Make-up artists on film sets and in theatres match a face to the light it will be seen in. Ordinary room light has the wrong colour and throws shadows from one side. They need a wall-hung lighted make-up mirror for the space above a work table, with an unbroken light all round the glass. Its white must be adjustable and readable as a number, so that a setting can be repeated. It must not flicker on camera.

The table stays free for tools. Case lids open upwards in front of the mirror, so the mirror must stay shallow. It is wiped daily with spray cleaner, so liquid must run off and a cloth must be able to follow the inner corners. A broken glass, a failed light or a blown fuse is replaced with hand tools. A small workshop builds it.

| Need | Target or limit |
|---|---|
| Volume | 300 a year |
| Wall space, fixings included | 900 mm wide, 1,050 mm high |
| Clear mirror | at least 640 x 640 mm |
| Depth from the wall | mirror with fixings 55 mm; hand controls 100 mm |
| Mass to be hung | 14 kg at most |
| White light | 3200 to 5600 K, dimmable; both ends at one touch |
| Hanging strength | four times its own weight |
| Forward pull anywhere on the top edge | 200 N |
| Hands | 200 N down on the controls' housing, 50 N pull on a control, 60 N on the cord |
| Wall | solid masonry, 650 N working pull per fixing |
| Mains | 230 V 50 Hz, socket for a CEE 7/7 plug |
| Phone charging | USB-A, 5 V, at least 1.5 A |
| Safety | EN 60598-1, dry indoor use, IP20 |
| Cost | works cost €450; tooling €10,000 in all |

The designer's answer:

**What the wall and the hands ask for**

The wall space allows a frame 800 mm square. A light band that ends 44 mm from the frame's outside leaves 800 - 88 = 712 mm of clear glass.

I design for 12 kg, or 118 N. Four times that is 470 N on the hanging. The other cases are a 200 N pull at the top edge, 200 N on the controls' housing, and tugs on a control and the cord.

**Where the electronics go**

A 100 W supply is 32 mm deep. Behind a 37 mm panel it makes 69 mm, over the 55 mm limit. A loose box takes table space. So a closed box, 368 x 88 x 62 mm, hangs under the frame, and both go on the wall as one unit. The knobs end 83 mm from the wall.

In the box, the mains terminal and switch lie at the left, the supply in the middle and the 24 V side at the right. The mains cord enters at the right and keeps its sheath until it is past the supply. Only 24 V enters the panel.

**A band without dots or a dark step**

| Option | Result |
|---|---|
| Separate lamps | Not unbroken |
| LEDs facing forward behind a flat diffuser | Needs an inner wall about 24 mm high between diffuser and glass, which collects powder |
| LEDs on the outer wall behind a sloping diffuser | Light reaches down to the glass; chosen |

Each rail carries a 12 x 778 mm strip, tunable from 2700 to 6500 K. The emitters' centre line lies 14 mm behind the diffuser's front flange. The opal diffuser arches from the frame's 7 mm lip to the glass, and four lengths are bonded into a ring. Its flange has 1.25 mm of room at each outer edge. Against aluminium it grows about 792 x 0.000042 x 30 = 1.0 mm over a 30 K rise, or 0.5 mm a side.

The strips take 4 x 13.6 = 54 W and the USB outlet 10.5 W, so 100 W leaves a margin.

**One profile holds everything**

A moulded 800 mm frame would use up the tooling budget, and folded sheet cannot form the grooves. One extrusion makes all four rails. It has a rear channel for cable and corner brackets, a land for the back sheet, a jaw in front of the glass and a groove for the diffuser.

The front lip is extruded 17 mm wide and routed to 7 mm, with R30 corners that a cloth can follow. The middle of each corner arc lies 15.8 mm from the outer faces, so 17 mm is enough.

**Glass that can come out again**

Bonded glass is hard to replace. This glass, 730 x 730 x 4 mm, wears sponge channels and is laid in from behind with 0.5 mm of play a side. The back sheet's 20 screws squeeze each 3 mm sponge leg to 2 mm. That clamps glass and diffuser and seals the joint between them. Cleaner behind the bottom lip leaves through two 5 mm drains, clear of the box.

The back sheet weighs 79.4² x 0.12 x 2.68 = 2.0 kg in aluminium. Steel of that thickness would add 3.9 kg and break the 14 kg limit.

**Standing on the wall, not hanging from its corners**

A cleat behind the top rail would hang the glass and box from the frame's M3 screws, and an upward knock could unhook it. Instead, the lower corners stand in two steel cradles, and a clip near each top corner, with one screw, holds the top.

- Each cradle takes 235 N at four times the weight. At the liner's front edge this gives 235 x 42.5 / 48 mm³ = 208 MPa in the floor's bend, against a yield of 355 MPa.
- With a single clip in the middle, a 200 N pull at a top corner would load its screw with 1.1 to 1.3 kN by my estimate, and a fixing may take 650 N. So there are two clips, 340 mm either side of the middle. A pull at the very corner turns the frame on the rubber foot near the other corner and loads the near clip with 200 x 760 / 700 = 217 N.
- That clip tilts on the top edge of its wall plate. A plate 27.5 mm high would load the screw with 217 x 36 / 11.5 = 679 N, so the plate is 36 mm high: 217 x 44.5 / 20 = 483 N.
- A pull at the middle bends the top rail between the clips. Its outer wall alone, with 2 x 37² / 6 = 456 mm³, would see 200 x 680 / 4 / 456 = 75 MPa, against a yield of 170 MPa.

The price is some light: the cradles' lips cover 4.5 mm of the band, and the clips' lips 3 mm.

**Pieces, materials and processes**

| Piece | Material | Process and what it asks |
|---|---|---|
| Rails | Aluminium 6063-T6 | Extrude, mitre, rout, drill and tap; black outside, white inside |
| Corner brackets | Steel S235, 2 mm | Laser, tumble, zinc; clearance holes |
| Diffuser | Opal polycarbonate, 1.5 mm | Extrude, mitre, bond; one even wall |
| Cushions | Silicone sponge | Mitre from one profile |
| Back sheet, spacer bar | Aluminium 5052-H32, 1.2 and 6 mm | Laser; flat |
| Cradles, clips | Steel S355 in cold-forming grade S355MC, 2 and 2.5 mm | Laser, brake, powder; inside radius of one thickness |
| Chassis, cover | Aluminium 5052-H32, 1.5 mm | Laser, brake, clinch fasteners, powder; open corners, masked earth points |
| Window | Tinted acrylic, 3 mm | Mill a step |
| Knobs | Aluminium 6061-T6 | Turn, drill, tap, anodise |
| Liners, pads | Felt | Laser |
| Two circuit boards | FR4 | Etch, place, solder |

**Controls that can be read**

The left knob sets colour and the right one brightness, each under its red readout. A three-position rocker gives 3200 K, the knob's setting or 5600 K. The control board is to pulse the warm and cool channels at 20 kHz, which should be too fast for cameras.

**Bought parts**

Mirror, safety film, LED strips, supply, fused terminal block, switches, potentiometers, readouts, USB charger, cord with plug, strain relief, connectors, grommets, cable ties, rubber feet, fasteners and anchors.

**Order of assembly**

1. Clinch four studs into the bottom rail; fit grommets and strips.
2. Bond the diffuser ring; put film and cushions on the glass.
3. Close the rails round the diffuser and screw on the brackets. Brackets have play in the channel, so the frame is squared before tightening.
4. Lay the harness, insert the glass and screw on the back sheet.
5. Fit out chassis and cover. Bolt spacer bar and chassis under the frame, wire, close and test.
6. On site, screw up the cradles, lower the unit in and fix the clips.

**Check against the brief**

| Target | Verdict |
|---|---|
| Wall space | Met: 807 x 930 mm with fixings, against 900 x 1,050 mm |
| Clear mirror | Met: 712 x 712 mm, against 640 x 640 mm |
| Depth | Met: 49 mm at the clips, against 55 mm; 83 mm at the knobs, against 100 mm |
| Mass | Met: 12 kg, against 14 kg. Glass with film 5.5, rails and back sheet 4.0, supply 0.6, the rest about 1.9 kg |
| White light | Missed until the firmware is written, as without it the band stays dark. It has to turn the knobs and the preset into pulses for the two channels, and into the readouts' numbers. The strips' rating covers the range; to be tested |
| No flicker, even light | To be tested; brightness at the face too |
| Four times the weight | Cradles met by calculation: 208 MPa. Their anchors are to be tested: if a cradle's lower screw alone resists the tilt, it is pulled with 235 x 42.5 / 16 = 624 N, close to the 650 N allowed. If they slip, the lower holes have to move up |
| 200 N at the top edge | Met by calculation: 483 N on a clip's screw for a pull at the very corner, with the frame bearing on the lower edge of the clip's felt, against 650 N allowed; 75 MPa in the top rail for a pull at the middle |
| Hands | To be tested. 200 N on the middle of the box front pulls each stud with 200 x 54 / 17.5 / 4 = 154 N. At an end, one outer stud may take nearly all of the 617 N, so its hold in the 2 mm rail wall has to be worked out and tested there |
| Mains, USB | Met by the bought parts' ratings: CEE 7/7; 5 V, 2.1 A, against 1.5 A |
| Cleaning | Run-off to be tested, and wiping too, as the diffuser's mitred corners are sharp; if a cloth misses them, the ring needs rounded corner pieces. Missed at the box: it holds mains under a glass that is sprayed daily, so before release its top seams, open corners and front, switches included, must be sealed against spray and drips. To be worked out: a gasket that the cover can slide over and that a repair leaves whole, closed corners, and sealed switches, knob shafts and USB socket; then a spray test |
| Repair | Met: glass, strips and fuse are reached by removing screws, and for the lowest strip the box's nuts |
| EN 60598-1, IP20 | To be tested |
| Cost | Not costed. Dies for rail, diffuser and sponge, and folded sheet, serve it. Before release, parts and hours at 300 a year must be added up against €450, and the tooling against €10,000 |

Three other weak spots remain. The band looks only 37 mm wide from the front, because more would take clear glass. The sponge is squeezed less where the back sheet bows between screws, by my estimate 28% instead of 33%; should cleaner get past it in the run-off test, the sheet needs more screws. Hollow walls need other anchors, so the fitting sheet allows only the brief's solid masonry.

The model does not yet include the sealing of the box or the control board's firmware.

design.py (build123d, millimetres) builds the pieces and their assembly, and ends with product, the parts list, where each made piece names the folder of its shop programs. Its other words: bodies: what moves as one, the first standing still; joins: how the copies of a body hold; joints: a tree, each at 0 in the pose drawn; holds_by: the pair that keeps a setting, or hand, or load; cables: drawn only; order: each copy with the way it comes from, and how far; show: about six seconds of the product at work; stands: false if it is held, hung or bolted down; mounted: what a wall, door or bench holds; in_place: wound, tied or threaded where it sits; carries: the load of its use; yearly: how many are made in a year; spec: the ratings, loads, sizes and flows of such a product. Part 1 of 2:

FILE: design.py
"""Lighted wall mirror for make-up: a framed panel with a tunable-white band, the control box under it, and wall brackets.

The pieces' own axes: x to the right, y up, z out of the wall.
"""
from math import cos, radians, sin, tan

from build123d import *


# Panel
SIDE, DEPTH, CORNER_R = 800, 37, 2
LIP, OPENING_R = 7, 30  # the frame's front face and the corners of its opening
BAND = 44  # from the frame's outside to the bare glass
GLASS, GLASS_T, FILM_T, LAP, EDGE_PLAY = 730, 4, 0.2, 6, 0.5
CUSHION_T, CUSHION_LEG, CUSHION_WEB, SQUEEZE = 3, 8, 2, 1
DIFFUSER, DIFFUSER_T, GROOVE, GROOVE_PLAY = 792, 1.5, 3, 0.3
STRIP_L, STRIP_W, STRIP_T, STRIP_Z, PAD_PITCH = 778, 12, 0.3, 19.5, 4  # 14 cutting lengths
STRIP_PLUG, STRIP_PLUG_X, GROMMET_D = (24, 10, 6), 45, 5.5  # each strip is fed at its middle
BRACKET_L, BRACKET_W, BRACKET_T, BRACKET_HOLES = 70, 14, 2, (22, 52)  # with play in the twice-coated rear channel
BACK, BACK_T, BACK_HOLES = 794, 1.2, [165 * n for n in range(-2, 3)]
BUMPERS = [(-360, 25), (360, 25)]  # where the back sheet lies on the top rail
M3, M3_CLEAR, M3_CLINCH, M4, M4_CLEAR = 3, 4, 4.2, 4, 4.5  # M3 holes take up mitres and bends

# Rail section: y inward from the outer face, z forward from the back edge
OUTER, WALL, LAND, RAW_LIP, CHANNEL = 2, 1.5, 3, 17, 17
TAPER_L, TAPER_H = 2, 0.6  # the rib leads the diffuser in
GLASS_EDGE = (SIDE - GLASS) / 2
WEB = GLASS_EDGE - CUSHION_WEB - EDGE_PLAY
FILM_Z = BACK_T + CUSHION_T - SQUEEZE
JAW_Z = FILM_Z + FILM_T + GLASS_T + CUSHION_T - SQUEEZE + DIFFUSER_T
DECK = JAW_Z + WALL  # the back of the light chamber
FLOOR, RIB_Z = DECK - LAND, DEPTH - WALL - GROOVE
BRACKET_LINE, BACK_LINE = (OUTER + CHANNEL) / 2, WEB - 5
BRACKET_SCREWS = [(s * (SIDE / 2 - BRACKET_LINE - a), BRACKET_LINE) for s in (-1, 1) for a in BRACKET_HOLES]
BACK_SCREWS = [(x, BACK_LINE) for x in BACK_HOLES]

# In the bottom rail's underside: x and z
LEAD = (150, (BACK_T + FLOOR) / 2)  # the harness leaves the rear channel
HANGERS = [(s * x, STRIP_Z) for s in (-1, 1) for x in (100, 165)]  # studs that carry the box
DRAINS, DRAIN_D = [(s * 260, RIB_Z - WALL / 2) for s in (-1, 1)], 5  # for groove and light chamber, clear of the box
BAR_L, BAR_W, BAR_T, BAR_NOTCH = 360, 35, 6, 10  # fills the gap between frame and box

# Wall brackets
STEEL, CRADLE_RELIEF, SEAM = 2, 5, 0.4  # the cradles' corners stay open
PLAY = 1.5  # at each side of the panel
PANEL_OUT, BOX_OUT = 8, 2  # from the wall to their backs
LINER, LIP_LINER, LINER_T = (68, 32), (50, 6), 1.5
PAD_X, PAD_W, PAD_FOOT, PAD_RAMP, PAD_TOP, PAD_TIP = -62, 10, 8, 62, 88, 1.5
THROAT = PANEL_OUT + DEPTH + LINER_T  # from the wall to the lips; the felt is squeezed by the thickness of the coats
REACH = THROAT + STEEL
CRADLE_L, CRADLE_H, CRADLE_LIP, CRADLE_RETURN, LIP_R = 82, 70, 15, 10, 5
CRADLE_SCREWS = [(-45, 20), (-45, 60)]
WALL_SCREW, WALL_HOLE, WALL_SLOT = 4.8, 5.3, 11  # the cradles are set sideways and plumb
CLIP_X = 340  # from the middle to each clip, so that a pull at a corner stays near one
CLIP_L, CLIP_H, CLIP_LIP, CLIP_R, CLIP_T = 120, 36, 11.5, 6, 2.5  # heights from the underside of its shelf
CLIP_SCREW, SLOT_PITCH, SLOT_L, MARK_R = 16, 52, 12, 2

# Control box: x from its middle, y from its underside, z from its back
BOX_L, BOX_H, BOX_D, BOX_UP = 368, 88, 62, 90
SHEET, RELIEF, COVER_LIP, CHASSIS_D, END_FLANGE = 1.5, 4.5, 18, 54, 18
COVER_PLAY, END_PLAY, HOLE_PLAY = 0.5, 0.2, 0.5  # the cover's ends spring onto their flanges
INSIDE, CHASSIS_X, CHASSIS_Y = BOX_D - SHEET, BOX_L / 2 - SHEET - END_PLAY, SHEET + COVER_PLAY
COVER_SCREWS = [(BOX_H / 2 + s * 25, 13) for s in (-1, 1)]  # y, z in each end
ROCKER, ROCKER_BEZEL, PRESET, PRESET_BEZEL = (-145, 51), 23, (-160, 20.5), 17.5
USB = (29, 38)  # y, z in the right end
ROCKER_D, PRESET_D, ROCK, KEY_W, USB_THREAD = 19.8, 14.8, 10, 1.8, 28
WINDOW, WINDOW_L, WINDOW_H, WINDOW_R = (-57, 63), 115, 21, 1.5
WINDOW_T, WINDOW_RIM, WINDOW_PLAY = 3, 4, 0.4
KNOBS = [(-80, 17), (-20, 17)]
SCALE_R, SCALE_W, SCALE_DEEP = 15.5, 1.2, 0.3
DASHES = [(0, 38), (44, 76), (82, 108), (114, 133), (139, 152), (158, 167), (173, 180)]  # degrees
KNOB_D, KNOB_FACE, KNOB_L, KNOB_EDGE, KNOB_BREAK, KNOB_GAP = 20, 18, 18, 0.8, 0.3, 1
RECESS_D, RECESS_L, BORE_D, BORE_L, SET_SCREW_Z, SET_SCREW_L = 14, 4, 6, 14.5, 9, 6
BUSH_D, SHAFT_FLAT, POT_H, POT_LUGS, TURN = 7, 1.5, 10, 9.6, 300  # 9 mm potentiometer: M7 bush, 6 mm D shaft
READOUTS, DIGITS = [(x, 65.5) for x, _ in KNOBS], (4, 3)  # kelvin and percent, each above its knob
DIGIT_PITCH, READOUT_H = 7.5, 10  # 0.28 inch seven-segment displays
CORD, CORD_D = (98, 25), 6.5  # x, z in the underside
GRIP_D, GRIP_FLATS, INLET_D = 12.7, 11.5, 7  # holes for the strain relief and the grommet's sleeve
COATS = 0.15  # powder on two faces

# Inside the box: mains at the left, then the supply, and 24 V at the right
BOARD_T, BOARD_HOLE, BOARD_EDGE, STANDOFF_L = 1.6, 3.2, 4.5, 8
DISPLAY, DISPLAY_L, DISPLAY_H = (WINDOW[0], 42), 142, 70
CONTROL, CONTROL_L, CONTROL_H = (100, 50), 80, 60
CONTROL_HOLES, DISPLAY_HOLES = ([(i * (l / 2 - BOARD_EDGE), j * (h / 2 - BOARD_EDGE)) for i in (-1, 1) for j in (-1, 1)]
                                for l, h in ((CONTROL_L, CONTROL_H), (DISPLAY_L, DISPLAY_H)))
J_SUPPLY, J_USB, J_STRIP, J_LINK = (-34, -13), (34, -8), (34, 10), (-34, 8)  # connectors on the control board
J_CONTROL, J_PRESET, POLE_PITCH = (64, 12), (-64, -19), 5  # connectors on the display board
SUPPLY, SUPPLY_BODY, EAR_L, EAR_T = (-30, 50), (114, 63, 32), 13, 1.5
SUPPLY_HOLES = [(i * 64, j * 24) for i in (-1, 1) for j in (-1, 1)]
BLOCK, BLOCK_BODY, BLOCK_HOLES, MAINS_PITCH = (-123, 50), (22, 30, 19), [(0, -22), (0, 22)], 10
ROCKER_TABS, PRESET_TABS, USB_TABS, TAB_L = (16, 7, 4.8), (12, 4, 2.8), (34, 12, 6.3), 7  # depth, pitch, width
STUDS = [(cx + x, cy + y) for (cx, cy), holes in ((SUPPLY, SUPPLY_HOLES), (BLOCK, BLOCK_HOLES)) for x, y in holes]
STANDOFFS = [(CONTROL[0] + x, CONTROL[1] + y) for x, y in CONTROL_HOLES]
CHASSIS_EARTH, COVER_EARTH = (-166, 14), (50, 40)  # x, y in the back; y, z in the left end
LUG_T, LUG_L, WASHER_T, LOCK_WASHER_T = 0.8, 16, 0.8, 0.5
TIES = [(45, 14), (-118, 14), (-150, 72)]  # two for the cord, one for the mains wires to the cover
TIE_W, TIE_T, TIE_HOLE = 2.5, 1, 3.2

ON = (Align.CENTER, Align.CENTER, Align.MIN)
UNDER = (Align.CENTER, Align.CENTER, Align.MAX)


def rail_section():
    """The extrusion: rear channel, hollow land for the back sheet, jaw for the glass, and rib and lip for the diffuser."""
    jaw = GLASS_EDGE + LAP
    with BuildSketch() as section:
        Polygon((0, 0), (OUTER, 0), (OUTER, FLOOR), (CHANNEL, FLOOR), (CHANNEL, BACK_T), (WEB, BACK_T), (WEB, JAW_Z),
                (jaw, JAW_Z), (jaw, DECK), (OUTER, DECK), (OUTER, RIB_Z - WALL),
                (LIP, RIB_Z - WALL), (LIP, RIB_Z - TAPER_H), (LIP - TAPER_L, RIB_Z), (OUTER, RIB_Z),
                (OUTER, DEPTH - WALL), (RAW_LIP, DEPTH - WALL), (RAW_LIP, DEPTH), (0, DEPTH), align=None)
        with Locations((CHANNEL + WALL, BACK_T + LAND)):
            Rectangle(WEB - CHANNEL - 2 * WALL, JAW_Z - BACK_T - LAND, align=Align.MIN, mode=Mode.SUBTRACT)
        front_edge, *others = section.vertices().sort_by_distance((0, DEPTH))
        fillet(others, 0.4)
        fillet(section.vertices().sort_by_distance(front_edge)[0], WALL)
    return section.sketch


def make_rail():
    with BuildPart() as rail:
        with BuildSketch(Plane.YZ):
            add(rail_section())
        extrude(amount=SIDE / 2, both=True)
        with BuildSketch():  # the frame's outer corners, and mitres
            with Locations((0, SIDE / 2)):
                RectangleRounded(SIDE, SIDE, CORNER_R)
            Polygon((-SIDE / 2, 0), (SIDE / 2, 0), (0, SIDE / 2), align=None, mode=Mode.INTERSECT)
        extrude(amount=DEPTH, mode=Mode.INTERSECT)
        with BuildSketch(Plane.XY.offset(DEPTH)), Locations((0, SIDE / 2)):
            RectangleRounded(SIDE - 2 * LIP, SIDE - 2 * LIP, OPENING_R)
        extrude(amount=-WALL, mode=Mode.SUBTRACT)
        # tapped holes, and one for the strip's tail
        for d, z, holes in ((M3, FLOOR, BRACKET_SCREWS), (M3, BACK_T, BACK_SCREWS), (GROMMET_D, FLOOR, [(0, BRACKET_LINE)])):
            with BuildSketch(Plane.XY.offset(z)), Locations(holes):
                Circle(d / 2)
            extrude(amount=LAND, mode=Mode.SUBTRACT)
    return rail.part


def make_bottom_rail():  # with holes for the harness, the box's studs and drainage
    with BuildPart() as rail:
        add(make_rail())
        with BuildSketch(Plane.XZ):
            for d, holes in ((GROMMET_D, [LEAD]), (M4, HANGERS), (DRAIN_D, DRAINS)):
                with Locations(holes):
                    Circle(d / 2)
        extrude(amount=-LIP, mode=Mode.SUBTRACT)
    return rail.part


def make_spacer_bar():
    with BuildPart() as bar:
        with BuildSketch():
            with Locations((0, STRIP_Z)):
                RectangleRounded(BAR_L, BAR_W, 2)
            with Locations(HANGERS):
                Circle(BAR_T / 2, mode=Mode.SUBTRACT)
            SlotCenterPoint((LEAD[0], 0), LEAD, BAR_NOTCH, mode=Mode.SUBTRACT)  # clears the grommet
        extrude(amount=BAR_T)
    return bar.part


def make_corner_bracket():
    with BuildPart() as bracket:
        with BuildSketch() as flat:
            with Locations((-BRACKET_W / 2, -BRACKET_W / 2)):
                Rectangle(BRACKET_L, BRACKET_W, align=Align.MIN)
                Rectangle(BRACKET_W, BRACKET_L, align=Align.MIN)
            fillet(flat.vertices(), 1)
            with Locations([p for a in BRACKET_HOLES for p in ((a, 0), (0, a))]):
                Circle(M3_CLEAR / 2, mode=Mode.SUBTRACT)
        extrude(amount=BRACKET_T)
    return bracket.part


def mitred(section):
    """One side of the panel's length of a profile."""
    with BuildPart() as length:
        with BuildSketch(Plane.YZ):
            add(section)
        extrude(amount=SIDE / 2, both=True)
        for s in (-1, 1):
            split(bisect_by=Plane((s * SIDE / 2, 0, 0), z_dir=(-s, -1, 0)))
    return length.part


def diffuser_section():
    """A flange behind the rail's lip, an arch that faces the emitters, and a foot between jaw and cushion"""
    front, foot = DEPTH - WALL - GROOVE_PLAY - DIFFUSER_T / 2, JAW_Z - DIFFUSER_T / 2
    with BuildSketch() as section:
        with BuildLine() as middle:
            Line(((SIDE - DIFFUSER) / 2, front), (LIP, front))
            TangentArc((LIP, front), (BAND, foot), tangent=(1, 0))
            Line((BAND, foot), (GLASS_EDGE, foot))
            fillet(middle.vertices().sort_by(Axis.X)[-1], DIFFUSER_T)
            offset(amount=DIFFUSER_T / 2)
        make_face()
    return section.sketch


def make_diffuser():  # four lengths are bonded into one ring
    return mitred(diffuser_section())


def cushion_section():
    with BuildSketch() as section:
        with Locations((GLASS_EDGE - CUSHION_WEB, FILM_Z - CUSHION_T)):
            RectangleRounded(CUSHION_WEB + CUSHION_LEG, FILM_T + GLASS_T + 2 * CUSHION_T, 1, align=Align.MIN)
        with Locations((GLASS_EDGE, FILM_Z)):
            Rectangle(CUSHION_LEG, FILM_T + GLASS_T, align=Align.MIN, mode=Mode.SUBTRACT)
    return section.sketch


def make_cushion():  # seals the glass to the diffuser; as it is before the back sheet squeezes it
    return mitred(cushion_section())


def make_back_sheet():  # presses the glass and the diffuser's foot against the rails' jaws
    with BuildPart() as sheet:
        with BuildSketch():
            RectangleRounded(BACK, BACK, 2)
            with PolarLocations(SIDE / 2 - BACK_LINE, 4), Locations([(0, a) for a in BACK_HOLES]):
                Circle(M3_CLEAR / 2, mode=Mode.SUBTRACT)
        extrude(amount=BACK_T)
    return sheet.part


def folded(t, *corners):
    """The section of a sheet bent to an inside radius of its thickness t, from the corners of its middle line."""
    with BuildSketch() as section:
        with BuildLine():
            FilletPolyline(*corners, radius=t + t / 2)
        trace(line_width=t)
    return section.sketch


def make_right_cradle():
    m, relief, corner = STEEL / 2, CRADLE_RELIEF, (Align.MAX, Align.MIN, Align.MIN)
    with BuildPart() as cradle:
        with BuildSketch(Plane.XZ.offset(-CRADLE_H)):  # cheek with its return
            add(folded(STEEL, (-relief, m), (-m, m), (-m, REACH - m), (-CRADLE_RETURN, REACH - m)))
        extrude(amount=CRADLE_H - STEEL - SEAM, dir=(0, -1, 0))
        with Locations((0, 0, REACH - relief)):
            Box(CRADLE_RETURN, CRADLE_LIP + SEAM, relief, align=corner, mode=Mode.SUBTRACT)
        with Locations((-relief, relief)):  # wall plate
            Box(CRADLE_L - relief, CRADLE_H - relief, STEEL, align=corner)
        with BuildSketch(Plane.YZ):  # floor with its lip
            add(folded(STEEL, (relief, m), (m, m), (m, REACH - m), (CRADLE_LIP, REACH - m)))
        extrude(amount=CRADLE_L, dir=(-1, 0, 0))
        Box(2 * relief, relief, relief, align=corner, mode=Mode.SUBTRACT)  # corner relief
        fillet(cradle.edges().filter_by(Axis.Z).group_by(Axis.X)[0].sort_by(Axis.Y)[-2:], LIP_R)
        with BuildSketch(), Locations(CRADLE_SCREWS):
            SlotOverall(WALL_SLOT, WALL_HOLE)
        extrude(amount=STEEL, mode=Mode.SUBTRACT)
    return cradle.part


def make_left_cradle():
    with BuildPart() as cradle:
        mirror(make_right_cradle(), Plane.YZ)
    return cradle.part


def make_top_clip():
    m = CLIP_T / 2
    with BuildPart() as clip:
        with BuildSketch(Plane.YZ):
            add(folded(CLIP_T, (CLIP_H, m), (m, m), (m, THROAT + m), (-CLIP_LIP, THROAT + m)))
        extrude(amount=CLIP_L / 2, both=True)
        fillet(clip.edges().filter_by(Axis.Z).group_by(Axis.Y)[-1], CLIP_R)
        fillet(clip.edges().filter_by(Axis.Z).group_by(Axis.Y)[0], LIP_R)
        with BuildSketch(), Locations((0, CLIP_SCREW)):
            Circle(WALL_HOLE / 2)
            with GridLocations(SLOT_PITCH, 0, 2, 1):
                SlotOverall(SLOT_L, WALL_HOLE, rotation=90)
            with GridLocations(CLIP_L + MARK_R, 0, 2, 1):  # notches that mark the screw's height
                Circle(MARK_R)
        extrude(amount=CLIP_T, mode=Mode.SUBTRACT)
    return clip.part


def felt(length, width):
    with BuildPart() as liner:
        with BuildSketch():
            RectangleRounded(length, width, 2)
        extrude(amount=LINER_T)
    return liner.part


def make_liner():
    return felt(*LINER)


def make_lip_liner():
    return felt(*LIP_LINER)


def make_pad():  # hooks over the cradle's plate; its ramp leads the panel past the plate's edge and the screws
    with BuildPart() as pad:
        with BuildSketch() as side:
            Polygon((STEEL, PAD_FOOT), (PANEL_OUT, PAD_FOOT), (PANEL_OUT, PAD_RAMP), (PAD_TIP, PAD_TOP), (0, PAD_TOP),
                    (0, CRADLE_H + SEAM), (STEEL, CRADLE_H + SEAM), align=None)
            fillet(side.vertices(), 0.5)
        extrude(amount=PAD_W / 2, both=True)
    return pad.part


def make_chassis():
    m, half = SHEET / 2, BOX_H / 2 - CHASSIS_Y
    x, low, high = CHASSIS_X - m, CHASSIS_Y + m, BOX_H - CHASSIS_Y - m
    with BuildPart() as chassis:
        with BuildSketch(Plane.YZ):
            add(folded(SHEET, (low, CHASSIS_D), (low, m), (high, m), (high, CHASSIS_D)))
        extrude(amount=CHASSIS_X - COVER_PLAY, both=True)
        fillet(chassis.edges().filter_by(Axis.Y).group_by(Axis.Z)[-1], 2)
        with Locations((0, BOX_H / 2)), GridLocations(2 * CHASSIS_X, 0, 2, 1):  # corner reliefs
            Box(2 * RELIEF, BOX_H, 2 * RELIEF, mode=Mode.SUBTRACT)
        with BuildSketch(Plane.XZ.offset(-BOX_H / 2)):
            add(folded(SHEET, (-x, END_FLANGE), (-x, m), (x, m), (x, END_FLANGE)))
        extrude(amount=half - RELIEF, both=True)
        with Locations(TIES), GridLocations(0, CORD_D + TIE_T, 1, 2):
            Hole(TIE_HOLE / 2)
        for d, places in ((M3_CLINCH, STANDOFFS), (M4, [*STUDS, CHASSIS_EARTH])):
            with Locations(places):
                Hole(d / 2)
        with Locations(Plane.YZ), Locations(COVER_SCREWS):
            Hole(M3_CLINCH / 2)
        with BuildSketch(Plane.XZ.offset(-low)), Locations(CORD):  # flats keep the strain relief from turning
            Circle(GRIP_D / 2)
            Rectangle(GRIP_FLATS, 2 * GRIP_D, mode=Mode.INTERSECT)
        extrude(amount=SHEET, both=True, mode=Mode.SUBTRACT)
        with BuildSketch(Plane.XZ.offset(-high)), Locations((0, PANEL_OUT - BOX_OUT)):
            for d, places in ((INLET_D, [LEAD]), (M4_CLEAR, HANGERS)):
                with Locations(places):
                    Circle(d / 2)
        extrude(amount=SHEET, both=True, mode=Mode.SUBTRACT)
    return chassis.part


def make_cover():
    m, notch = SHEET / 2, 2 * (2 * SHEET + SEAM)
    x, z, lip = BOX_L / 2 - m, BOX_D - m, BOX_D - COVER_LIP
    with BuildPart() as cover:
        with BuildSketch(Plane.XZ):  # front and ends
            add(folded(SHEET, (-x, COVER_PLAY), (-x, z), (x, z), (x, COVER_PLAY)))
        extrude(amount=BOX_H, dir=(0, 1, 0))
        with Locations((0, 0, BOX_D), (0, BOX_H, BOX_D)):  # the corners stay open where the bends meet
            Box(BOX_L, notch, notch, mode=Mode.SUBTRACT)
        with BuildSketch(Plane.YZ):  # lips that stiffen the front and lap the chassis
            add(folded(SHEET, (m, lip), (m, z), (BOX_H - m, z), (BOX_H - m, lip)))
        extrude(amount=(BOX_L - notch) / 2, both=True)
        with Locations((0, m, lip), (0, BOX_H - m, lip)):
            Box(BOX_L - 2 * (SHEET + SEAM), SHEET, COVER_LIP - notch / 2, align=ON)
        with BuildSketch(Plane.XY.offset(INSIDE)):
            with Locations(WINDOW):
                RectangleRounded(WINDOW_L, WINDOW_H, WINDOW_R)
            for d, places in ((ROCKER_D, [ROCKER]), (PRESET_D, [PRESET]), (BUSH_D, KNOBS)):
                with Locations(places):
                    Circle((d + HOLE_PLAY) / 2)
            for d, place in ((ROCKER_D, ROCKER), (PRESET_D, PRESET)):  # the switches' keyways
                with Locations(place), Locations((d / 2, 0)):
                    Rectangle(KEY_W + HOLE_PLAY, KEY_W + HOLE_PLAY)
        extrude(amount=SHEET, mode=Mode.SUBTRACT)
        with Locations(Plane.YZ), Locations(COVER_SCREWS):
            Hole(M3_CLEAR / 2)
        with Locations(Plane.YZ.offset(BOX_L / 2)), Locations(USB):
            Hole((USB_THREAD + 1) / 2, SHEET)
        with Locations(Plane.YZ.offset(SHEET - BOX_L / 2)), Locations(COVER_EARTH):  # earth stud
            Hole(M4 / 2, SHEET)
        with BuildSketch(Plane.XY.offset(BOX_D)):
            with BuildLine():
                for knob in KNOBS:
                    for start, end in DASHES:
                        CenterArc(knob, SCALE_R, start, end - start)
            trace(line_width=SCALE_W)
        extrude(amount=SCALE_DEEP, dir=(0, 0, -1), mode=Mode.SUBTRACT)
    return cover.part


def make_window():
    with BuildPart() as window:
        with BuildSketch():
            RectangleRounded(WINDOW_L - 2 * WINDOW_PLAY, WINDOW_H - 2 * WINDOW_PLAY, WINDOW_R)
        extrude(amount=SHEET)
        with BuildSketch():  # rim, taped behind the cover
            RectangleRounded(WINDOW_L + 2 * WINDOW_RIM, WINDOW_H + 2 * WINDOW_RIM, WINDOW_RIM)
        extrude(amount=SHEET - WINDOW_T)
    return window.part

def make_knob():
    with BuildPart() as knob:
        with BuildSketch(Plane.XZ):
            Polygon((RECESS_D / 2, 0), (KNOB_D / 2 - KNOB_BREAK, 0), (KNOB_D / 2, KNOB_BREAK),
                    (KNOB_FACE / 2, KNOB_L - KNOB_EDGE), (KNOB_FACE / 2 - KNOB_EDGE, KNOB_L), (0, KNOB_L),
                    (0, BORE_L + BORE_D / 2 / tan(radians(70))), (BORE_D / 2, BORE_L), (BORE_D / 2, RECESS_L),
                    (RECESS_D / 2, RECESS_L), align=None)
        revolve()
        with Locations(Plane.YZ.offset(KNOB_D / 2)), Locations((0, SET_SCREW_Z)):  # for the set screw
            Hole(M3 / 2, KNOB_D / 2)
    return knob.part


def make_control_board():
    with BuildPart() as board:
        Box(CONTROL_L, CONTROL_H, BOARD_T, align=ON)
        with Locations(CONTROL_HOLES):
            Hole(BOARD_HOLE / 2)
    return board.part


def make_display_board():
    with BuildPart() as board:
        Box(DISPLAY_L, DISPLAY_H, BOARD_T, align=ON)
        with Locations(DISPLAY_HOLES):
            Hole(BOARD_HOLE / 2)
        with Locations([Vector(k) - Vector(DISPLAY) for k in KNOBS]), GridLocations(POT_LUGS, 0, 2, 1):
            Hole(1.8 / 2)  # for the potentiometers' lugs
    return board.part

# Bought parts: their outsides, without pins and terminals
def turned(*steps, bore=0):
    """A round part from steps of (diameter, from z, to z)."""
    with BuildPart() as part:
        for d, z0, z1 in steps:
            with Locations((0, 0, z0)):
                Cylinder(d / 2, z1 - z0, align=ON)
        if bore:
            Hole(bore / 2)
    return part.part


def make_screw(d, length, head_d, head_h):
    with BuildPart() as screw:
        add(turned((d, -length, 0), (head_d, 0, head_h)))
        fillet(screw.edges().sort_by(Axis.Z)[-1], 0.8 * head_h)
        with BuildSketch(Plane.XY.offset(head_h)):
            RegularPolygon(d / 3, 6, major_radius=False)
        extrude(amount=-d / 3, mode=Mode.SUBTRACT)
    return screw.part


def make_nut(d, flats, height):
    with BuildPart() as nut:
        with BuildSketch():
            RegularPolygon(flats / 2, 6, major_radius=False)
            Circle(d / 2, mode=Mode.SUBTRACT)
        extrude(amount=height)
    return nut.part


def make_weld_standoff():
    with BuildPart() as standoff:
        Cylinder(6 / 2, POT_H, align=ON)
        Cylinder(M3 / 2, 7, align=ON, mode=Mode.SUBTRACT)
    return standoff.part


def make_pane(thickness):
    with BuildPart() as pane:
        Box(GLASS, GLASS, thickness, align=ON)
    return pane.part


def make_led_strip():
    with BuildPart() as strip:
        Box(STRIP_L, STRIP_W, STRIP_T, align=ON)
        Box(STRIP_L - 6, 3.5, 1, align=ON)
    return strip.part


def make_strip_plug():
    with BuildPart() as plug:
        Box(*STRIP_PLUG, align=UNDER)
    return plug.part


def panel_part(flange_d, flange_h, barrel_d, depth, pitch, width, poles=2):
    """A flange and a barrel, with tabs for insulated push-on terminals behind."""
    with BuildPart() as part:
        add(turned((flange_d, 0, flange_h), (barrel_d, -depth, 0)))
        with Locations((0, 0, -depth)), GridLocations(0, pitch, 1, poles):
            Box(width, 0.8, TAB_L, align=UNDER)
    return part.part


def make_switch_body(bezel, barrel, tabs, poles):
    r = barrel / 2
    with BuildPart() as body:
        add(panel_part(bezel, 2, barrel, *tabs, poles))
        fillet(body.edges().sort_by(Axis.Z)[-1], 1.2)
        with Locations((0, 0, 2)):
            Hole(r - 1.2, 7)
        with Locations((r, 0)):  # key against turning
            Box(KEY_W, KEY_W, 8, align=UNDER)
        with BuildSketch(Plane.YZ):
            barb = Polygon((r - 0.4, -SHEET), (r - 0.4, -8), (r + 0.8, -SHEET), align=None)
            mirror(barb, Plane.YZ)
        extrude(amount=2, both=True)
    return body.part


def make_rocker(barrel):
    r = barrel / 2 - 1.4
    with BuildPart() as rocker:
        with BuildSketch(Plane.YZ):
            Polygon((-barrel, -2), (barrel, -2), (barrel, 6.5), (0, 3), (-barrel, 6.5), align=None)
        extrude(amount=barrel, both=True)
        Sphere(r, mode=Mode.INTERSECT)
    return rocker.part


def make_usb_module():
    with BuildPart() as module:
        add(panel_part(35, 3, USB_THREAD, *USB_TABS))
        fillet(module.edges().sort_by(Axis.Z)[-1], 1.5)
        with Locations((0, 0, 3)):
            Hole(25 / 2, 0.5)
        with BuildSketch(Plane.XY.offset(3)):  # USB-A receptacle, 12.5 x 5.1, with its tongue
            Rectangle(12.5, 5.1)
            with Locations((0, 1)):
                Rectangle(11.1, 1.8, mode=Mode.SUBTRACT)
        extrude(amount=-9.5, mode=Mode.SUBTRACT)
    return module.part


def make_pot_body():
    with BuildPart() as body:
        Box(9.5, 11, POT_H, align=UNDER)
        add(turned((BUSH_D, 0, 5), bore=BORE_D))
    return body.part


def make_pot_shaft():
    with BuildPart() as shaft:
        Cylinder((BORE_D - 0.05) / 2, 15, align=ON)
        with Locations((SHAFT_FLAT, 0, 8)):
            Box(BORE_D, BORE_D, 7, align=(Align.MIN, Align.CENTER, Align.MIN), mode=Mode.SUBTRACT)
    return shaft.part


def make_readout(digits):
    with BuildPart() as readout:
        Box(digits * DIGIT_PITCH, READOUT_H, 6, align=ON)
        with BuildSketch(readout.faces().sort_by(Axis.Z)[-1]), GridLocations(DIGIT_PITCH, 0, digits, 1):
            with GridLocations(0, 3.2, 1, 3):
                Rectangle(2.6, 0.8)
            with GridLocations(3.8, 3.2, 2, 2):
                Rectangle(0.8, 2.8)
        extrude(amount=-0.3, mode=Mode.SUBTRACT)
    return readout.part


def make_eared_box(body, ear_x, ear_y, holes):  # the supply and the fused terminal block
    with BuildPart() as unit:
        Box(body[0] + 2 * ear_x, body[1] + 2 * ear_y, EAR_T, align=ON)
        Box(*body, align=ON)
        with Locations(holes):
            Hole(M4_CLEAR / 2)
    return unit.part


def make_earth_lug():
    with BuildPart() as lug:
        Cylinder(8 / 2, LUG_T, align=ON)
        Box(3.6, LUG_L, LUG_T, align=(Align.CENTER, Align.MIN, Align.MIN))
        with BuildSketch(Plane.XZ.offset(-LUG_L)), Locations((0, 2)):
            Circle(1.7)
        extrude(amount=8)
        Hole(4.3 / 2)
    return lug.part


def make_strain_relief():
    with BuildPart() as bush:
        add(turned((GRIP_D - COATS, 0, 9), (GRIP_D + 1, SHEET + COATS, 3)))
        Box(GRIP_FLATS - COATS, 20, 20, mode=Mode.INTERSECT)
        Cylinder(15 / 2, 2, align=UNDER)
        Hole((CORD_D - 0.5) / 2)
    return bush.part


def make_cable_tie():  # through two holes of the chassis and round the cable
    with BuildPart() as tie:
        with BuildSketch(Plane.YZ), Locations((0, (SHEET + CORD_D) / 2)):
            RectangleRounded(CORD_D + 2 * TIE_T, SHEET + CORD_D + 2 * TIE_T, 2 * TIE_T)
            RectangleRounded(CORD_D, SHEET + CORD_D, TIE_T, mode=Mode.SUBTRACT)
        extrude(amount=TIE_W / 2, both=True)
        with Locations((0, 0, SHEET + CORD_D)):
            Box(4.5, 4.5, 4, align=ON)
    return tie.part


def make_plug():  # CEE 7/7: pins of 4.8 x 19, 19 apart
    with BuildPart() as plug:
        Cone(6, 14, 28, align=ON)
        add(turned((37, 28, 46)))
        with Locations((0, 0, 46)):
            with GridLocations(0, 19, 1, 2):
                Cylinder(4.8 / 2, 19, align=ON)
            with Locations((-10, 0)):
                Hole(5.5 / 2, 16)
    return plug.part


# Places
BOX = Pos(0, 0, BOX_UP) * Rot(90, 0, 0)
PANEL = BOX * Pos(0, BOX_H - CHASSIS_Y + BAR_T + SIDE / 2, PANEL_OUT - BOX_OUT)
UPRIGHT, HANGING, TURNED_OVER = Rot(-90, 0, 0), Rot(90, 0, 0), Rot(180, 0, 0)
RAILS = [PANEL * Rot(0, 0, a) * Pos(0, -SIDE / 2) for a in (0, 90, 180, 270)]  # bottom, right, top, left
STRIPS = [rail * Pos(0, OUTER, STRIP_Z) * UPRIGHT for rail in RAILS]
CHANNELS = [rail * Pos(0, BRACKET_LINE, FLOOR) for rail in RAILS]
CRADLES = {s: RAILS[0] * Pos(s * (SIDE / 2 + PLAY + STEEL), -LINER_T - STEEL, -PANEL_OUT) for s in (-1, 1)}
CLIPS = [PANEL * Pos(s * CLIP_X, SIDE / 2 + LINER_T, -PANEL_OUT) for s in (-1, 1)]
LIPS = [*(CRADLES[s] * Pos(s * (LIP_LINER[1] / 2 - CRADLE_RETURN), CRADLE_H - LIP_LINER[0] / 2) * Rot(0, 0, 90) for s in CRADLES),
        *(c * Pos(0, -CLIP_T - LIP_LINER[1] / 2) for c in CLIPS)]
SHELVES = [*(CRADLES[s] * Pos(-s * CRADLE_L / 2, STEEL, PANEL_OUT + DEPTH / 2) for s in CRADLES),
           *(c * Pos(0, -LINER_T, PANEL_OUT + DEPTH / 2) for c in CLIPS)]
FRONT = BOX * Pos(0, 0, BOX_D)
BOARD_FACE = BOX * Pos(0, 0, INSIDE - POT_H)
POTS = [BOX * Pos(*knob, INSIDE) for knob in KNOBS]
ENDS = [BOX * Pos(s * BOX_L / 2, y, z) * Rot(0, s * 90, 0) for s in (-1, 1) for y, z in COVER_SCREWS]
PORT = BOX * Pos(BOX_L / 2, *USB) * Rot(0, 90, 90)
BUSHES = [BOARD_FACE * Pos(DISPLAY) * Pos(hole) for hole in DISPLAY_HOLES]
NUT_SEATS = [*(BOX * Pos(*p, SHEET + EAR_T) for p in STUDS), *(RAILS[0] * HANGING * Pos(*p, BAR_T + SHEET) for p in HANGERS)]
EARTHS = [BOX * Pos(CHASSIS_EARTH), BOX * Pos(-BOX_L / 2, *COVER_EARTH) * Rot(0, 90, 0)]
FIXINGS = [*((CRADLES[s] * Pos(s * x, y), STEEL) for s in CRADLES for x, y in CRADLE_SCREWS),
           *((c * Pos(0, CLIP_SCREW), CLIP_T) for c in CLIPS)]
ON_FLAT = Pos(SHAFT_FLAT + SET_SCREW_L, 0, SET_SCREW_Z) * Rot(0, 90, 0)
OUTLET = RAILS[0] * Pos(LEAD[0], 0, LEAD[1]) * UPRIGHT
PLUG = (CORD[0] + 70, 37 / 2 - BOX_UP, CORD[1])

if __name__ == "__main__":
    rail, bracket, cushion, strip, liner = make_rail(), make_corner_bracket(), make_cushion(), make_led_strip(), make_liner()
    diffuser, pad, lip_liner, strip_plug = make_diffuser(), make_pad(), make_lip_liner(), make_strip_plug()
    clip = make_top_clip()
    knob, pot, shaft, lug, tie = make_knob(), make_pot_body(), make_pot_shaft(), make_earth_lug(), make_cable_tie()
    screw, wall_screw = make_screw(M3, 6, 5.7, 1.65), make_screw(WALL_SCREW, 80, 9.1, 4)
    # Fasteners and grommets
    nut, stud, long_stud, bush = make_nut(M4, 7, 3.2), turned((M4, 0, 8)), turned((M4, 0, 15)), make_weld_standoff()
    washer, lock_washer = turned((9, 0, WASHER_T), bore=4.3), turned((8, 0, LOCK_WASHER_T), bore=4.3)
    clinch, standoff = turned((M3_CLINCH, -0.9, 0), (6.3, 0, 1.5), bore=M3), turned((M3_CLINCH, 0, STANDOFF_L), bore=M3)
    sleeve = turned((5, -11, -1), (7.5, -1, 0), (GROMMET_D, 0, OUTER), (7.5, OUTER, OUTER + 1), bore=3.5)
    grommet = turned((7.5, -1, 0), (GROMMET_D, 0, LAND), (7.5, LAND, LAND + 1), bore=3)
    assembly = Compound(children=[
        BOX * make_chassis(),  # Chassis-1
        RAILS[0] * make_bottom_rail(),  # Bottom rail-1
        *[r * rail for r in RAILS[1:]],  # Rail
        *[r * Pos(BRACKET_LINE - SIDE / 2, BRACKET_LINE, FLOOR - BRACKET_T) * bracket for r in RAILS],  # Corner bracket
        *[r * Pos(*p, FLOOR - BRACKET_T) * TURNED_OVER * screw for r in RAILS for p in BRACKET_SCREWS],  # Bracket screw
        PANEL * Pos(0, 0, FILM_Z + FILM_T) * make_pane(GLASS_T),  # Mirror-1
        PANEL * Pos(0, 0, FILM_Z) * make_pane(FILM_T),  # Safety film-1
        *[r * cushion for r in RAILS],  # Cushion
        *[s * strip for s in STRIPS],  # LED strip
        *[c * Pos(STRIP_PLUG_X, 0) * strip_plug for c in CHANNELS],  # Strip connector
        *[r * diffuser for r in RAILS],  # Diffuser
        PANEL * make_back_sheet(),  # Back sheet-1
        *[r * Pos(p) * TURNED_OVER * screw for r in RAILS for p in BACK_SCREWS],  # Back screw
        *[c * grommet for c in CHANNELS],  # Tail grommet
        OUTLET * sleeve,  # Rail grommet-1
        RAILS[0] * HANGING * make_spacer_bar(),  # Spacer bar-1
        *[RAILS[0] * HANGING * Pos(*p, -OUTER) * long_stud for p in HANGERS],  # Box stud
        CRADLES[-1] * make_left_cradle(),  # Left cradle-1
        CRADLES[1] * make_right_cradle(),  # Right cradle-1
        *[c * clip for c in CLIPS],  # Top clip
        *[shelf * UPRIGHT * liner for shelf in SHELVES],  # Liner
        *[lip * Pos(0, 0, THROAT - LINER_T) * lip_liner for lip in LIPS],  # Lip liner
        *[CRADLES[s] * Pos(s * PAD_X, 0) * Rot(0, -90, 0) * pad for s in CRADLES],  # Pad
        *[RAILS[2] * Pos(p) * turned((12, -PANEL_OUT, 0)) for p in BUMPERS],  # Bumper
        *[f * Pos(0, 0, t) * wall_screw for f, t in FIXINGS],  # Wall screw
        *[f * turned((8, -65, 0), bore=WALL_SCREW) for f, _ in FIXINGS],  # Wall anchor
        BOX * make_cover(),  # Cover-1
        *[e * screw for e in ENDS],  # Cover screw
        *[e * TURNED_OVER * Pos(0, 0, 2 * SHEET + END_PLAY) * clinch for e in ENDS],  # Clinch nut
        BOX * Pos(*WINDOW, INSIDE) * make_window(),  # Window-1
        FRONT * Pos(ROCKER) * make_switch_body(ROCKER_BEZEL, ROCKER_D, ROCKER_TABS, 2),  # Mains switch-1
        FRONT * Pos(ROCKER) * Rot(ROCK, 0, 0) * make_rocker(ROCKER_D),  # Switch rocker-1
        FRONT * Pos(PRESET) * make_switch_body(PRESET_BEZEL, PRESET_D, PRESET_TABS, 3),  # Preset switch-1
        FRONT * Pos(PRESET) * make_rocker(PRESET_D),  # Preset rocker-1
        PORT * make_usb_module(),  # USB module-1
        PORT * Pos(0, 0, -SHEET) * make_nut(USB_THREAD, 33, -6),  # USB nut-1
        BOARD_FACE * Pos(*DISPLAY, -BOARD_T) * make_display_board(),  # Display board-1
        *[b * bush for b in BUSHES],  # Weld standoff
        *[b * Pos(0, 0, -BOARD_T) * TURNED_OVER * screw for b in BUSHES],  # Display screw
        BOARD_FACE * Pos(READOUTS[0]) * make_readout(DIGITS[0]),  # Kelvin readout-1
        BOARD_FACE * Pos(READOUTS[1]) * make_readout(DIGITS[1]),  # Percent readout-1
        *[p * pot for p in POTS],  # Potentiometer
        *[p * shaft for p in POTS],  # Pot shaft
        *[FRONT * Pos(k) * make_nut(BUSH_D, 10, 2) for k in KNOBS],  # Pot nut
        *[FRONT * Pos(*k, KNOB_GAP) * knob for k in KNOBS],  # Knob
        *[FRONT * Pos(*k, KNOB_GAP) * ON_FLAT * turned((M3, -SET_SCREW_L, 0)) for k in KNOBS],  # Set screw
        BOX * Pos(*CONTROL, STANDOFF_L) * make_control_board(),  # Control board-1
        *[BOX * Pos(p) * standoff for p in STANDOFFS],  # Standoff
        *[BOX * Pos(*p, STANDOFF_L + BOARD_T) * screw for p in STANDOFFS],  # Board screw
        BOX * Pos(*SUPPLY, SHEET) * make_eared_box(SUPPLY_BODY, EAR_L, 0, SUPPLY_HOLES),  # Power supply-1
        BOX * Pos(*BLOCK, SHEET) * make_eared_box(BLOCK_BODY, 0, EAR_L, BLOCK_HOLES),  # Fused terminal block-1
        *[BOX * Pos(p) * stud for p in STUDS],  # Stud
        *[n * washer for n in NUT_SEATS],  # Washer
        *[n * Pos(0, 0, WASHER_T) * nut for n in NUT_SEATS],  # Nut
        *[e * stud for e in EARTHS],  # Earth stud
        *[e * Pos(0, 0, SHEET) * lug for e in EARTHS],  # Earth lug
        *[e * Pos(0, 0, SHEET + LUG_T) * lock_washer for e in EARTHS],  # Earth washer
        *[e * Pos(0, 0, SHEET + LUG_T + LOCK_WASHER_T) * nut for e in EARTHS],  # Earth nut
        BOX * Pos(CORD[0], CHASSIS_Y, CORD[1]) * UPRIGHT * make_strain_relief(),  # Strain relief-1
        *[BOX * Pos(p) * tie for p in TIES],  # Cable tie
        BOX * Pos(PLUG) * Rot(0, 90, 0) * make_plug(),  # Mains plug-1
    ])


def copies(name, last, first=1):
    return [f"{name}-{n}" for n in range(first, last + 1)]


def put(names, way, travel=40):
    return {"put": names if isinstance(names, list) else [names], "from": way, "travel": travel}


def earthing(n, way, travel):
    return [put(f"Earth {part}-{n}", way, travel) for part in ("lug", "washer", "nut")]


def thread(d, pitch, z0, z1, male=False):
    return [{"male": male, "d": d, "pitch": pitch, "from": [0, 0, z0], "to": [0, 0, z1]}]


def wire(colour, *points, d=1.8):
    """A cable through places, or through points of the box."""
    path = [(p if isinstance(p, Location) else BOX * Pos(p)).position for p in points]
    ways = [(b - a).normalized() for a, b in zip(path[:1] + path, path[1:] + path[-1:])]
    return {"d": d, "finish": f"{colour} plastic", "through": [["frame", list(p), list(w)] for p, w in zip(path, ways)]}


def near(centre, x, y, z):
    return centre[0] + x, centre[1] + y, z


def control(connector, x=0, y=0, z=4):
    return near(CONTROL, connector[0] + x, connector[1] + y, STANDOFF_L + BOARD_T + z)


def display(connector, x=0, y=0, z=2.5):
    return near(DISPLAY, connector[0] + x, connector[1] + y, INSIDE - POT_H + z)


def tab(place, tabs, pole):
    """The way into a push-on terminal, and on to its tab."""
    return [place * Pos(0, pole * tabs[1] / 2, z - tabs[0] - TAB_L) for z in (-13, 1)]


def block(side, pole):
    return near(BLOCK, side * BLOCK_BODY[0] / 2, pole * MAINS_PITCH, BLOCK_BODY[2] / 2)


def supply(side, pole):
    return near(SUPPLY, side * SUPPLY_BODY[0] / 2, pole * MAINS_PITCH, SUPPLY_BODY[2] / 2)


def coil(centre, r, z, start, end, pitch=6):
    """A service loop between two angles, so that the cover can be laid beside the chassis."""
    return [near(centre, r * cos(radians(a)), r * sin(radians(a)), z + pitch * (a - start) / 360) for a in range(start, end + 1, 45)]


def to_cover(aside, z, end):
    """One of three wires, from the terminal block through a tie and round a loop."""
    return [near(TIES[2], 42, aside, z + 10), near(TIES[2], 22, aside, z + 9), near(TIES[2], 5, aside, z),
            near(TIES[2], -4, aside, z), *coil(MAINS_LOOP, 14 + aside, z + 6, 135, end)]


def core(place, n, *heights):
    """One of three cores through a hole."""
    return [place * Rot(0, 0, 120 * n) * Pos(0.9, 0, z) for z in heights]


def channel(side, x, y=0, z=-5.8):
    return CHANNELS[side] * Pos(x, y, z)


def connector(side, end, pole=0):
    return channel(side, STRIP_PLUG_X + end * STRIP_PLUG[0] / 2, 2.5 * pole, -STRIP_PLUG[2] / 2)


# Wiring
LIVE, NEUTRAL, EARTH = 1, 0, -1
DC, STRIP_POLES = {1: "red", -1: "black"}, {1: "red", 0: "yellow", -1: "white"}  # plus, minus; plus, warm, cool
MAINS_LOOP, LINK_LOOP, USB_LOOP, PRESET_FORK = (-160, 54), (52, 44), (116, 54), near(PRESET, 10, 0, 44)
CORD_RUN = [near(tie, x, 0, SHEET + CORD_D / 2) for tie in TIES[:2] for x in (4, 0, -4)]
CORD_END, SWITCH_TABS = near(TIES[1], -18, 1, 10), {s: tab(FRONT * Pos(ROCKER), ROCKER_TABS, s) for s in (-1, 1)}

cables = [
    # the cord keeps its sheath until it is past the supply
    wire("black", PLUG, near(PLUG, -25, 2, CORD[1]), (CORD[0] + 8, -25, CORD[1]), *[(CORD[0], y, CORD[1]) for y in (-5, 0, 10, 14)],
         *[near(TIES[0], *p) for p in ((49, 11, 25), (38, 16, 24), (26, 10, 21), (16, 1, 13))], *CORD_RUN, CORD_END, d=CORD_D),
    # live: cord, fuse, switch, supply; double-insulated to the switch and back
    wire("brown", CORD_END, near(BLOCK, -22, -28, 9), near(BLOCK, -21, 4, 7), block(-1, LIVE)),
    wire("brown", block(1, LIVE), near(BLOCK, 19, 13, 11), *to_cover(-1.5, 3.5, 630), *SWITCH_TABS[1], d=2.8),
    wire("brown", supply(-1, LIVE), near(BLOCK, 26, 14, 15), *to_cover(1.5, 3.5, 630), *SWITCH_TABS[-1], d=2.8),
    # neutral
    wire("blue", CORD_END, near(BLOCK, -19, -28, 9), near(BLOCK, -18, -5, 7), block(-1, NEUTRAL)),
    wire("blue", block(1, NEUTRAL), supply(-1, NEUTRAL)),
    wire("green", CORD_END, near(BLOCK, -27, -39, 9), near(BLOCK, -34, -28, 8), near(BLOCK, -23, -14, 9), block(-1, EARTH)),
    wire("green", block(-1, EARTH), EARTHS[0] * Pos(4, LUG_L + 8, 5), EARTHS[0] * Pos(0, LUG_L, 3.5)),
    wire("green", block(1, EARTH), supply(-1, EARTH)),
    wire("green", block(1, EARTH), near(BLOCK, 20, -4, 18), *to_cover(0, 6, 810),
         EARTHS[1] * Pos(4, LUG_L + 10, 8), EARTHS[1] * Pos(0, LUG_L, 3.5)),
    # 24 V to the control board and on to the USB module
    *[wire(c, supply(1, -s / 4), control(J_SUPPLY, -4, -s * POLE_PITCH / 2)) for s, c in DC.items()],
    *[wire(c, control(J_USB, 4, s * POLE_PITCH / 2), control(J_USB, 11, 4 + 2 * s, 10),
           *coil(USB_LOOP, 20, 30 + s, 45, 225, 16), *tab(PORT, USB_TABS, s)) for s, c in DC.items()],
    # harness: up to the bottom rail, on as three cores round the rear channel, and from each connector to its strip
    *[wire(c, *[control(J_STRIP, x, -s * POLE_PITCH) for x in (4, 12 + s)], *core(OUTLET, s, -17, -11, 1, 4),
           channel(0, LEAD[0] - 8, -4, 1.6 * s - 4), connector(0, 1, s), d=1.5) for s, c in STRIP_POLES.items()],
    *[wire("grey", connector(n, 1), *[channel(n, x) for x in (80, SIDE / 2 - CHANNEL)],
           *[channel(n + 1, x) for x in (CHANNEL - SIDE / 2, 10)], connector(n + 1, -1), d=3.5) for n in range(3)],
    *[wire("white", connector(n, -1, s), *core(CHANNELS[n], s, -3, -1, LAND + 1, LAND + 2),
           *[STRIPS[n] * Pos(0, s * PAD_PITCH, z) for z in (4, 1)], d=1.2) for n in range(4) for s in STRIP_POLES],
    # sheathed leads: eight cores between the boards, three soldered to the preset switch
    wire("grey", control(J_LINK, z=6), *coil(LINK_LOOP, 18, 28, 90, 450, 18), display(J_CONTROL, 20), display(J_CONTROL, 6), d=4),
    wire("grey", display(J_PRESET, -6), display(J_PRESET, -14, 0, 1), PRESET_FORK, d=3.5),
    *[wire("white", PRESET_FORK, tab(FRONT * Pos(PRESET), PRESET_TABS, pole)[-1], d=1.2) for pole in (-2, 0, 2)],
]

OUT, BEHIND, UP, DOWN, LEFT, RIGHT = [0, -1, 0], [0, 1, 0], [0, 0, 1], [0, 0, -1], [-1, 0, 0], [1, 0, 0]
RAIL_NAMES, SIDES = ["Bottom rail-1", *copies("Rail", 3)], [DOWN, RIGHT, UP, LEFT]
WALL_BRACKETS = ["Left cradle", "Right cradle", "Top clip"]
BLACK = "#2a2b2e paint"  # powder coat
SWITCH = "round rocker switch 250 V 6 A, snap-in, for a 20.2 mm hole"
SELECTOR = "round rocker switch on-off-on, snap-in, for a 15.2 mm hole"
POT = "potentiometer 10k linear, 9 mm, 300 degrees, 10 mNm friction, 6 mm D shaft"
SCREW = {"bought": "ISO7380 M3x6", "finish": "zinc steel"}

product = {
    "name": "Lighted wall mirror for make-up",
    "yearly": 300,
    "pieces": {
        "Rail": {"folder": "rail", "material": "aluminium 6063-T6", "finish": BLACK, "inside": "white paint"},
        "Bottom rail": {"folder": "bottom_rail", "material": "aluminium 6063-T6", "finish": BLACK, "inside": "white paint"},
        "Corner bracket": {"folder": "corner_bracket", "material": "mild steel S235", "finish": "zinc steel"},
        "Diffuser": {"folder": "diffuser", "material": "PC", "finish": "translucent opal white plastic"},
        "Cushion": {"folder": "cushion", "material": "foam", "finish": "white foam"},  # soft closed-cell silicone sponge
        "Spacer bar": {"folder": "spacer_bar", "material": "aluminium 5052-H32", "finish": BLACK},
        "Back sheet": {"folder": "back_sheet", "material": "aluminium 5052-H32", "finish": "aluminium"},
        # cradles and clips are of S355MC, the cold-forming quality, which bends at one thickness
        "Left cradle": {"folder": "left_cradle", "material": "structural steel S355", "finish": BLACK},
        "Right cradle": {"folder": "right_cradle", "material": "structural steel S355", "finish": BLACK},
        "Top clip": {"folder": "top_clip", "material": "structural steel S355", "finish": BLACK},
        "Liner": {"folder": "liner", "material": "felt", "finish": "black felt"},
        "Lip liner": {"folder": "lip_liner", "material": "felt", "finish": "black felt"},
        "Pad": {"folder": "pad", "material": "felt", "finish": "black felt"},
        "Chassis": {"folder": "chassis", "material": "aluminium 5052-H32", "finish": BLACK},
        "Cover": {"folder": "cover", "material": "aluminium 5052-H32", "finish": BLACK},
        "Window": {"folder": "window", "material": "acrylic", "finish": "#6e6c6c clear"},
        "Knob": {"folder": "knob", "material": "aluminium 6061-T6", "finish": "#1c1c1e anodised"},
        "Control board": {"folder": "control_board", "material": "FR4", "finish": "green plastic"},  # without its firmware
        "Display board": {"folder": "display_board", "material": "FR4", "finish": "black plastic"},
        "Mirror": {"bought": f"silvered low-iron mirror {GLASS} x {GLASS} x {GLASS_T}, ground edges", "material": "glass",
                   "finish": "chrome", "grams": 5330},  # the silver lies behind the glass
        "Safety film": {"bought": f"self-adhesive mirror safety film {GLASS} x {GLASS}", "material": "PVC",
                        "finish": "white plastic", "grams": 140},
        "LED strip": {"bought": f"LED strip 24 V 13.6 W, tunable white 2700-6500 K, {STRIP_W} x {STRIP_L}, coated, self-adhesive",
                      "finish": "white plastic", "grams": 16},
        "Strip connector": {"bought": "keyed 3-pole wire-to-wire connector 5 A, with loop-through", "finish": "white plastic", "grams": 2},
        "Rail grommet": {"bought": "sleeved grommet for a 5.5 mm hole, bore 3.5", "material": "rubber", "finish": "black rubber"},
        "Tail grommet": {"bought": "grommet for a 5.5 mm hole, bore 3", "material": "silicone", "finish": "white rubber"},
        "Cable tie": {"bought": "cable tie 2.5 mm", "material": "PA6", "finish": "black plastic"},
        "Bumper": {"bought": "FOOT 12x8"},
        "Bracket screw": SCREW, "Cover screw": SCREW, "Board screw": SCREW, "Back screw": SCREW, "Display screw": SCREW,
        "Wall screw": {"bought": "TAPPING 4.8x80"},
        "Wall anchor": {"bought": "nylon wall anchor 8 x 65, working load 0.65 kN in solid masonry", "material": "PA6",
                        "finish": "grey plastic"},
        "Clinch nut": {"bought": "CLINCH M3"},
        "Standoff": {"bought": "STANDOFF M3x8"},
        "Weld standoff": {"bought": "tapped weld stud ISO 13918 IT M3, 6 x 10", "material": "aluminium 5052-H32",
                          "finish": "aluminium", "threads": thread(M3, 0.5, 0, 6)},
        "Stud": {"bought": "STUD M4x8"}, "Earth stud": {"bought": "STUD M4x8"},
        "Box stud": {"bought": "STUD M4x15"},  # their washers lie on bare metal, which earths the frame
        "Nut": {"bought": "ISO4032 M4"}, "Earth nut": {"bought": "ISO4032 M4"},
        "Washer": {"bought": "ISO7089 M4"},
        "Earth washer": {"bought": "toothed lock washer 4.3 x 8 x 0.5", "material": "spring steel", "finish": "zinc steel"},
        "Earth lug": {"bought": "crimp ring terminal M4", "material": "copper", "finish": "tin", "grams": 1},
        "Set screw": {"bought": "ISO4026 M3x6", "finish": "blackened steel"},  # with a locking patch on its thread
        "Mains switch": {"bought": SWITCH, "finish": "black plastic", "grams": 5},
        "Switch rocker": {"bought": SWITCH, "finish": "black plastic", "grams": 1},
        "Preset switch": {"bought": SELECTOR, "finish": "black plastic", "grams": 3},
        "Preset rocker": {"bought": SELECTOR, "finish": "black plastic", "grams": 0.5},
        "USB module": {"bought": "round USB-A charger socket, 24 V in, 5 V 2.1 A out", "finish": "black plastic", "grams": 25,
                       "threads": thread(USB_THREAD, 1.5, 0, -25, True)},
        "USB nut": {"bought": "panel nut M28 x 1.5", "material": "PA6", "finish": "black plastic",
                    "threads": thread(USB_THREAD, 1.5, 0, -6)},
        "Potentiometer": {"bought": POT, "finish": "zinc steel", "grams": 5, "threads": thread(BUSH_D, 0.75, 0, 5, True)},
        "Pot shaft": {"bought": POT, "finish": "aluminium", "grams": 1},
        "Pot nut": {"bought": "panel nut M7 x 0.75", "finish": "zinc steel", "threads": thread(BUSH_D, 0.75, 0, 2)},
        "Kelvin readout": {"bought": "red seven-segment LED display, 0.28 inch, 4 digits", "finish": "#ff3c14 plastic", "grams": 4},
        "Percent readout": {"bought": "red seven-segment LED display, 0.28 inch, 3 digits", "finish": "#ff3c14 plastic", "grams": 3},
        "Power supply": {"bought": "enclosed power supply 230 V to 24 V 100 W, isolated, short-circuit proof, 140 x 63 x 32",
                         "finish": "aluminium", "grams": 580},
        "Fused terminal block": {"bought": "3-pole mains terminal block 250 V with fuse T2A", "finish": "white plastic", "grams": 25},
        "Strain relief": {"bought": "snap-in strain relief bush, cord grip for 6.5 mm cord", "material": "PA6",
                          "finish": "black plastic"},
        "Mains plug": {"bought": "mains plug CEE 7/7 250 V, moulded on a cord 3 x 0.75", "finish": "black plastic", "grams": 50},
    },
    "bodies": {
        "frame": ["Chassis-1"],
        "colour knob": ["Knob-1", "Pot shaft-1", "Set screw-1"],
        "brightness knob": ["Knob-2", "Pot shaft-2", "Set screw-2"],
        "rocker": ["Switch rocker-1"],
        "button": ["Preset rocker-1"],
    },
    "joins": [
        ["Safety film-1", "Mirror-1", "glue"], ["Window-1", "Cover-1", "glue"],
        *[[f"{s}-{n}", r, "glue"] for n, r in enumerate(RAIL_NAMES, 1) for s in ("LED strip", "Strip connector")],
        *[[f"{s}-{n}", f"{b}-1", "glue"] for n, b in enumerate(WALL_BRACKETS, 1) for s in ("Liner", "Lip liner")],
        ["Liner-4", "Top clip-2", "glue"], ["Lip liner-4", "Top clip-2", "glue"],
        ["Pad-1", "Left cradle-1", "glue"], ["Pad-2", "Right cradle-1", "glue"],
        *[[s, "Back sheet-1", "glue"] for s in copies("Bumper", 2)],
        # watertight mitres: clear UV-curing adhesive on the diffuser, silicone on the cushions
        *[[f"{s}-{n}", f"{s}-{n % 4 + 1}", "glue"] for n in range(1, 5) for s in ("Diffuser", "Cushion")],
        *[[s, "Chassis-1", "press"] for s in copies("Clinch nut", 4) + copies("Standoff", 4) + copies("Stud", 6) + ["Earth stud-1"]],
        ["Earth stud-2", "Cover-1", "press"], *[[s, "Bottom rail-1", "press"] for s in copies("Box stud", 4)],
        *[[s, "Cover-1", "weld"] for s in copies("Weld standoff", 4)],  # by capacitor discharge, which leaves the front unmarked
        ["Mains switch-1", "Cover-1", "snap"], ["Preset switch-1", "Cover-1", "snap"], ["Strain relief-1", "Chassis-1", "snap"],
        *[[s, "Chassis-1", "tie"] for s in copies("Cable tie", 3)],
        *[[s, "Display board-1", "solder"] for s in [*copies("Potentiometer", 2), "Kelvin readout-1", "Percent readout-1"]],
    ],
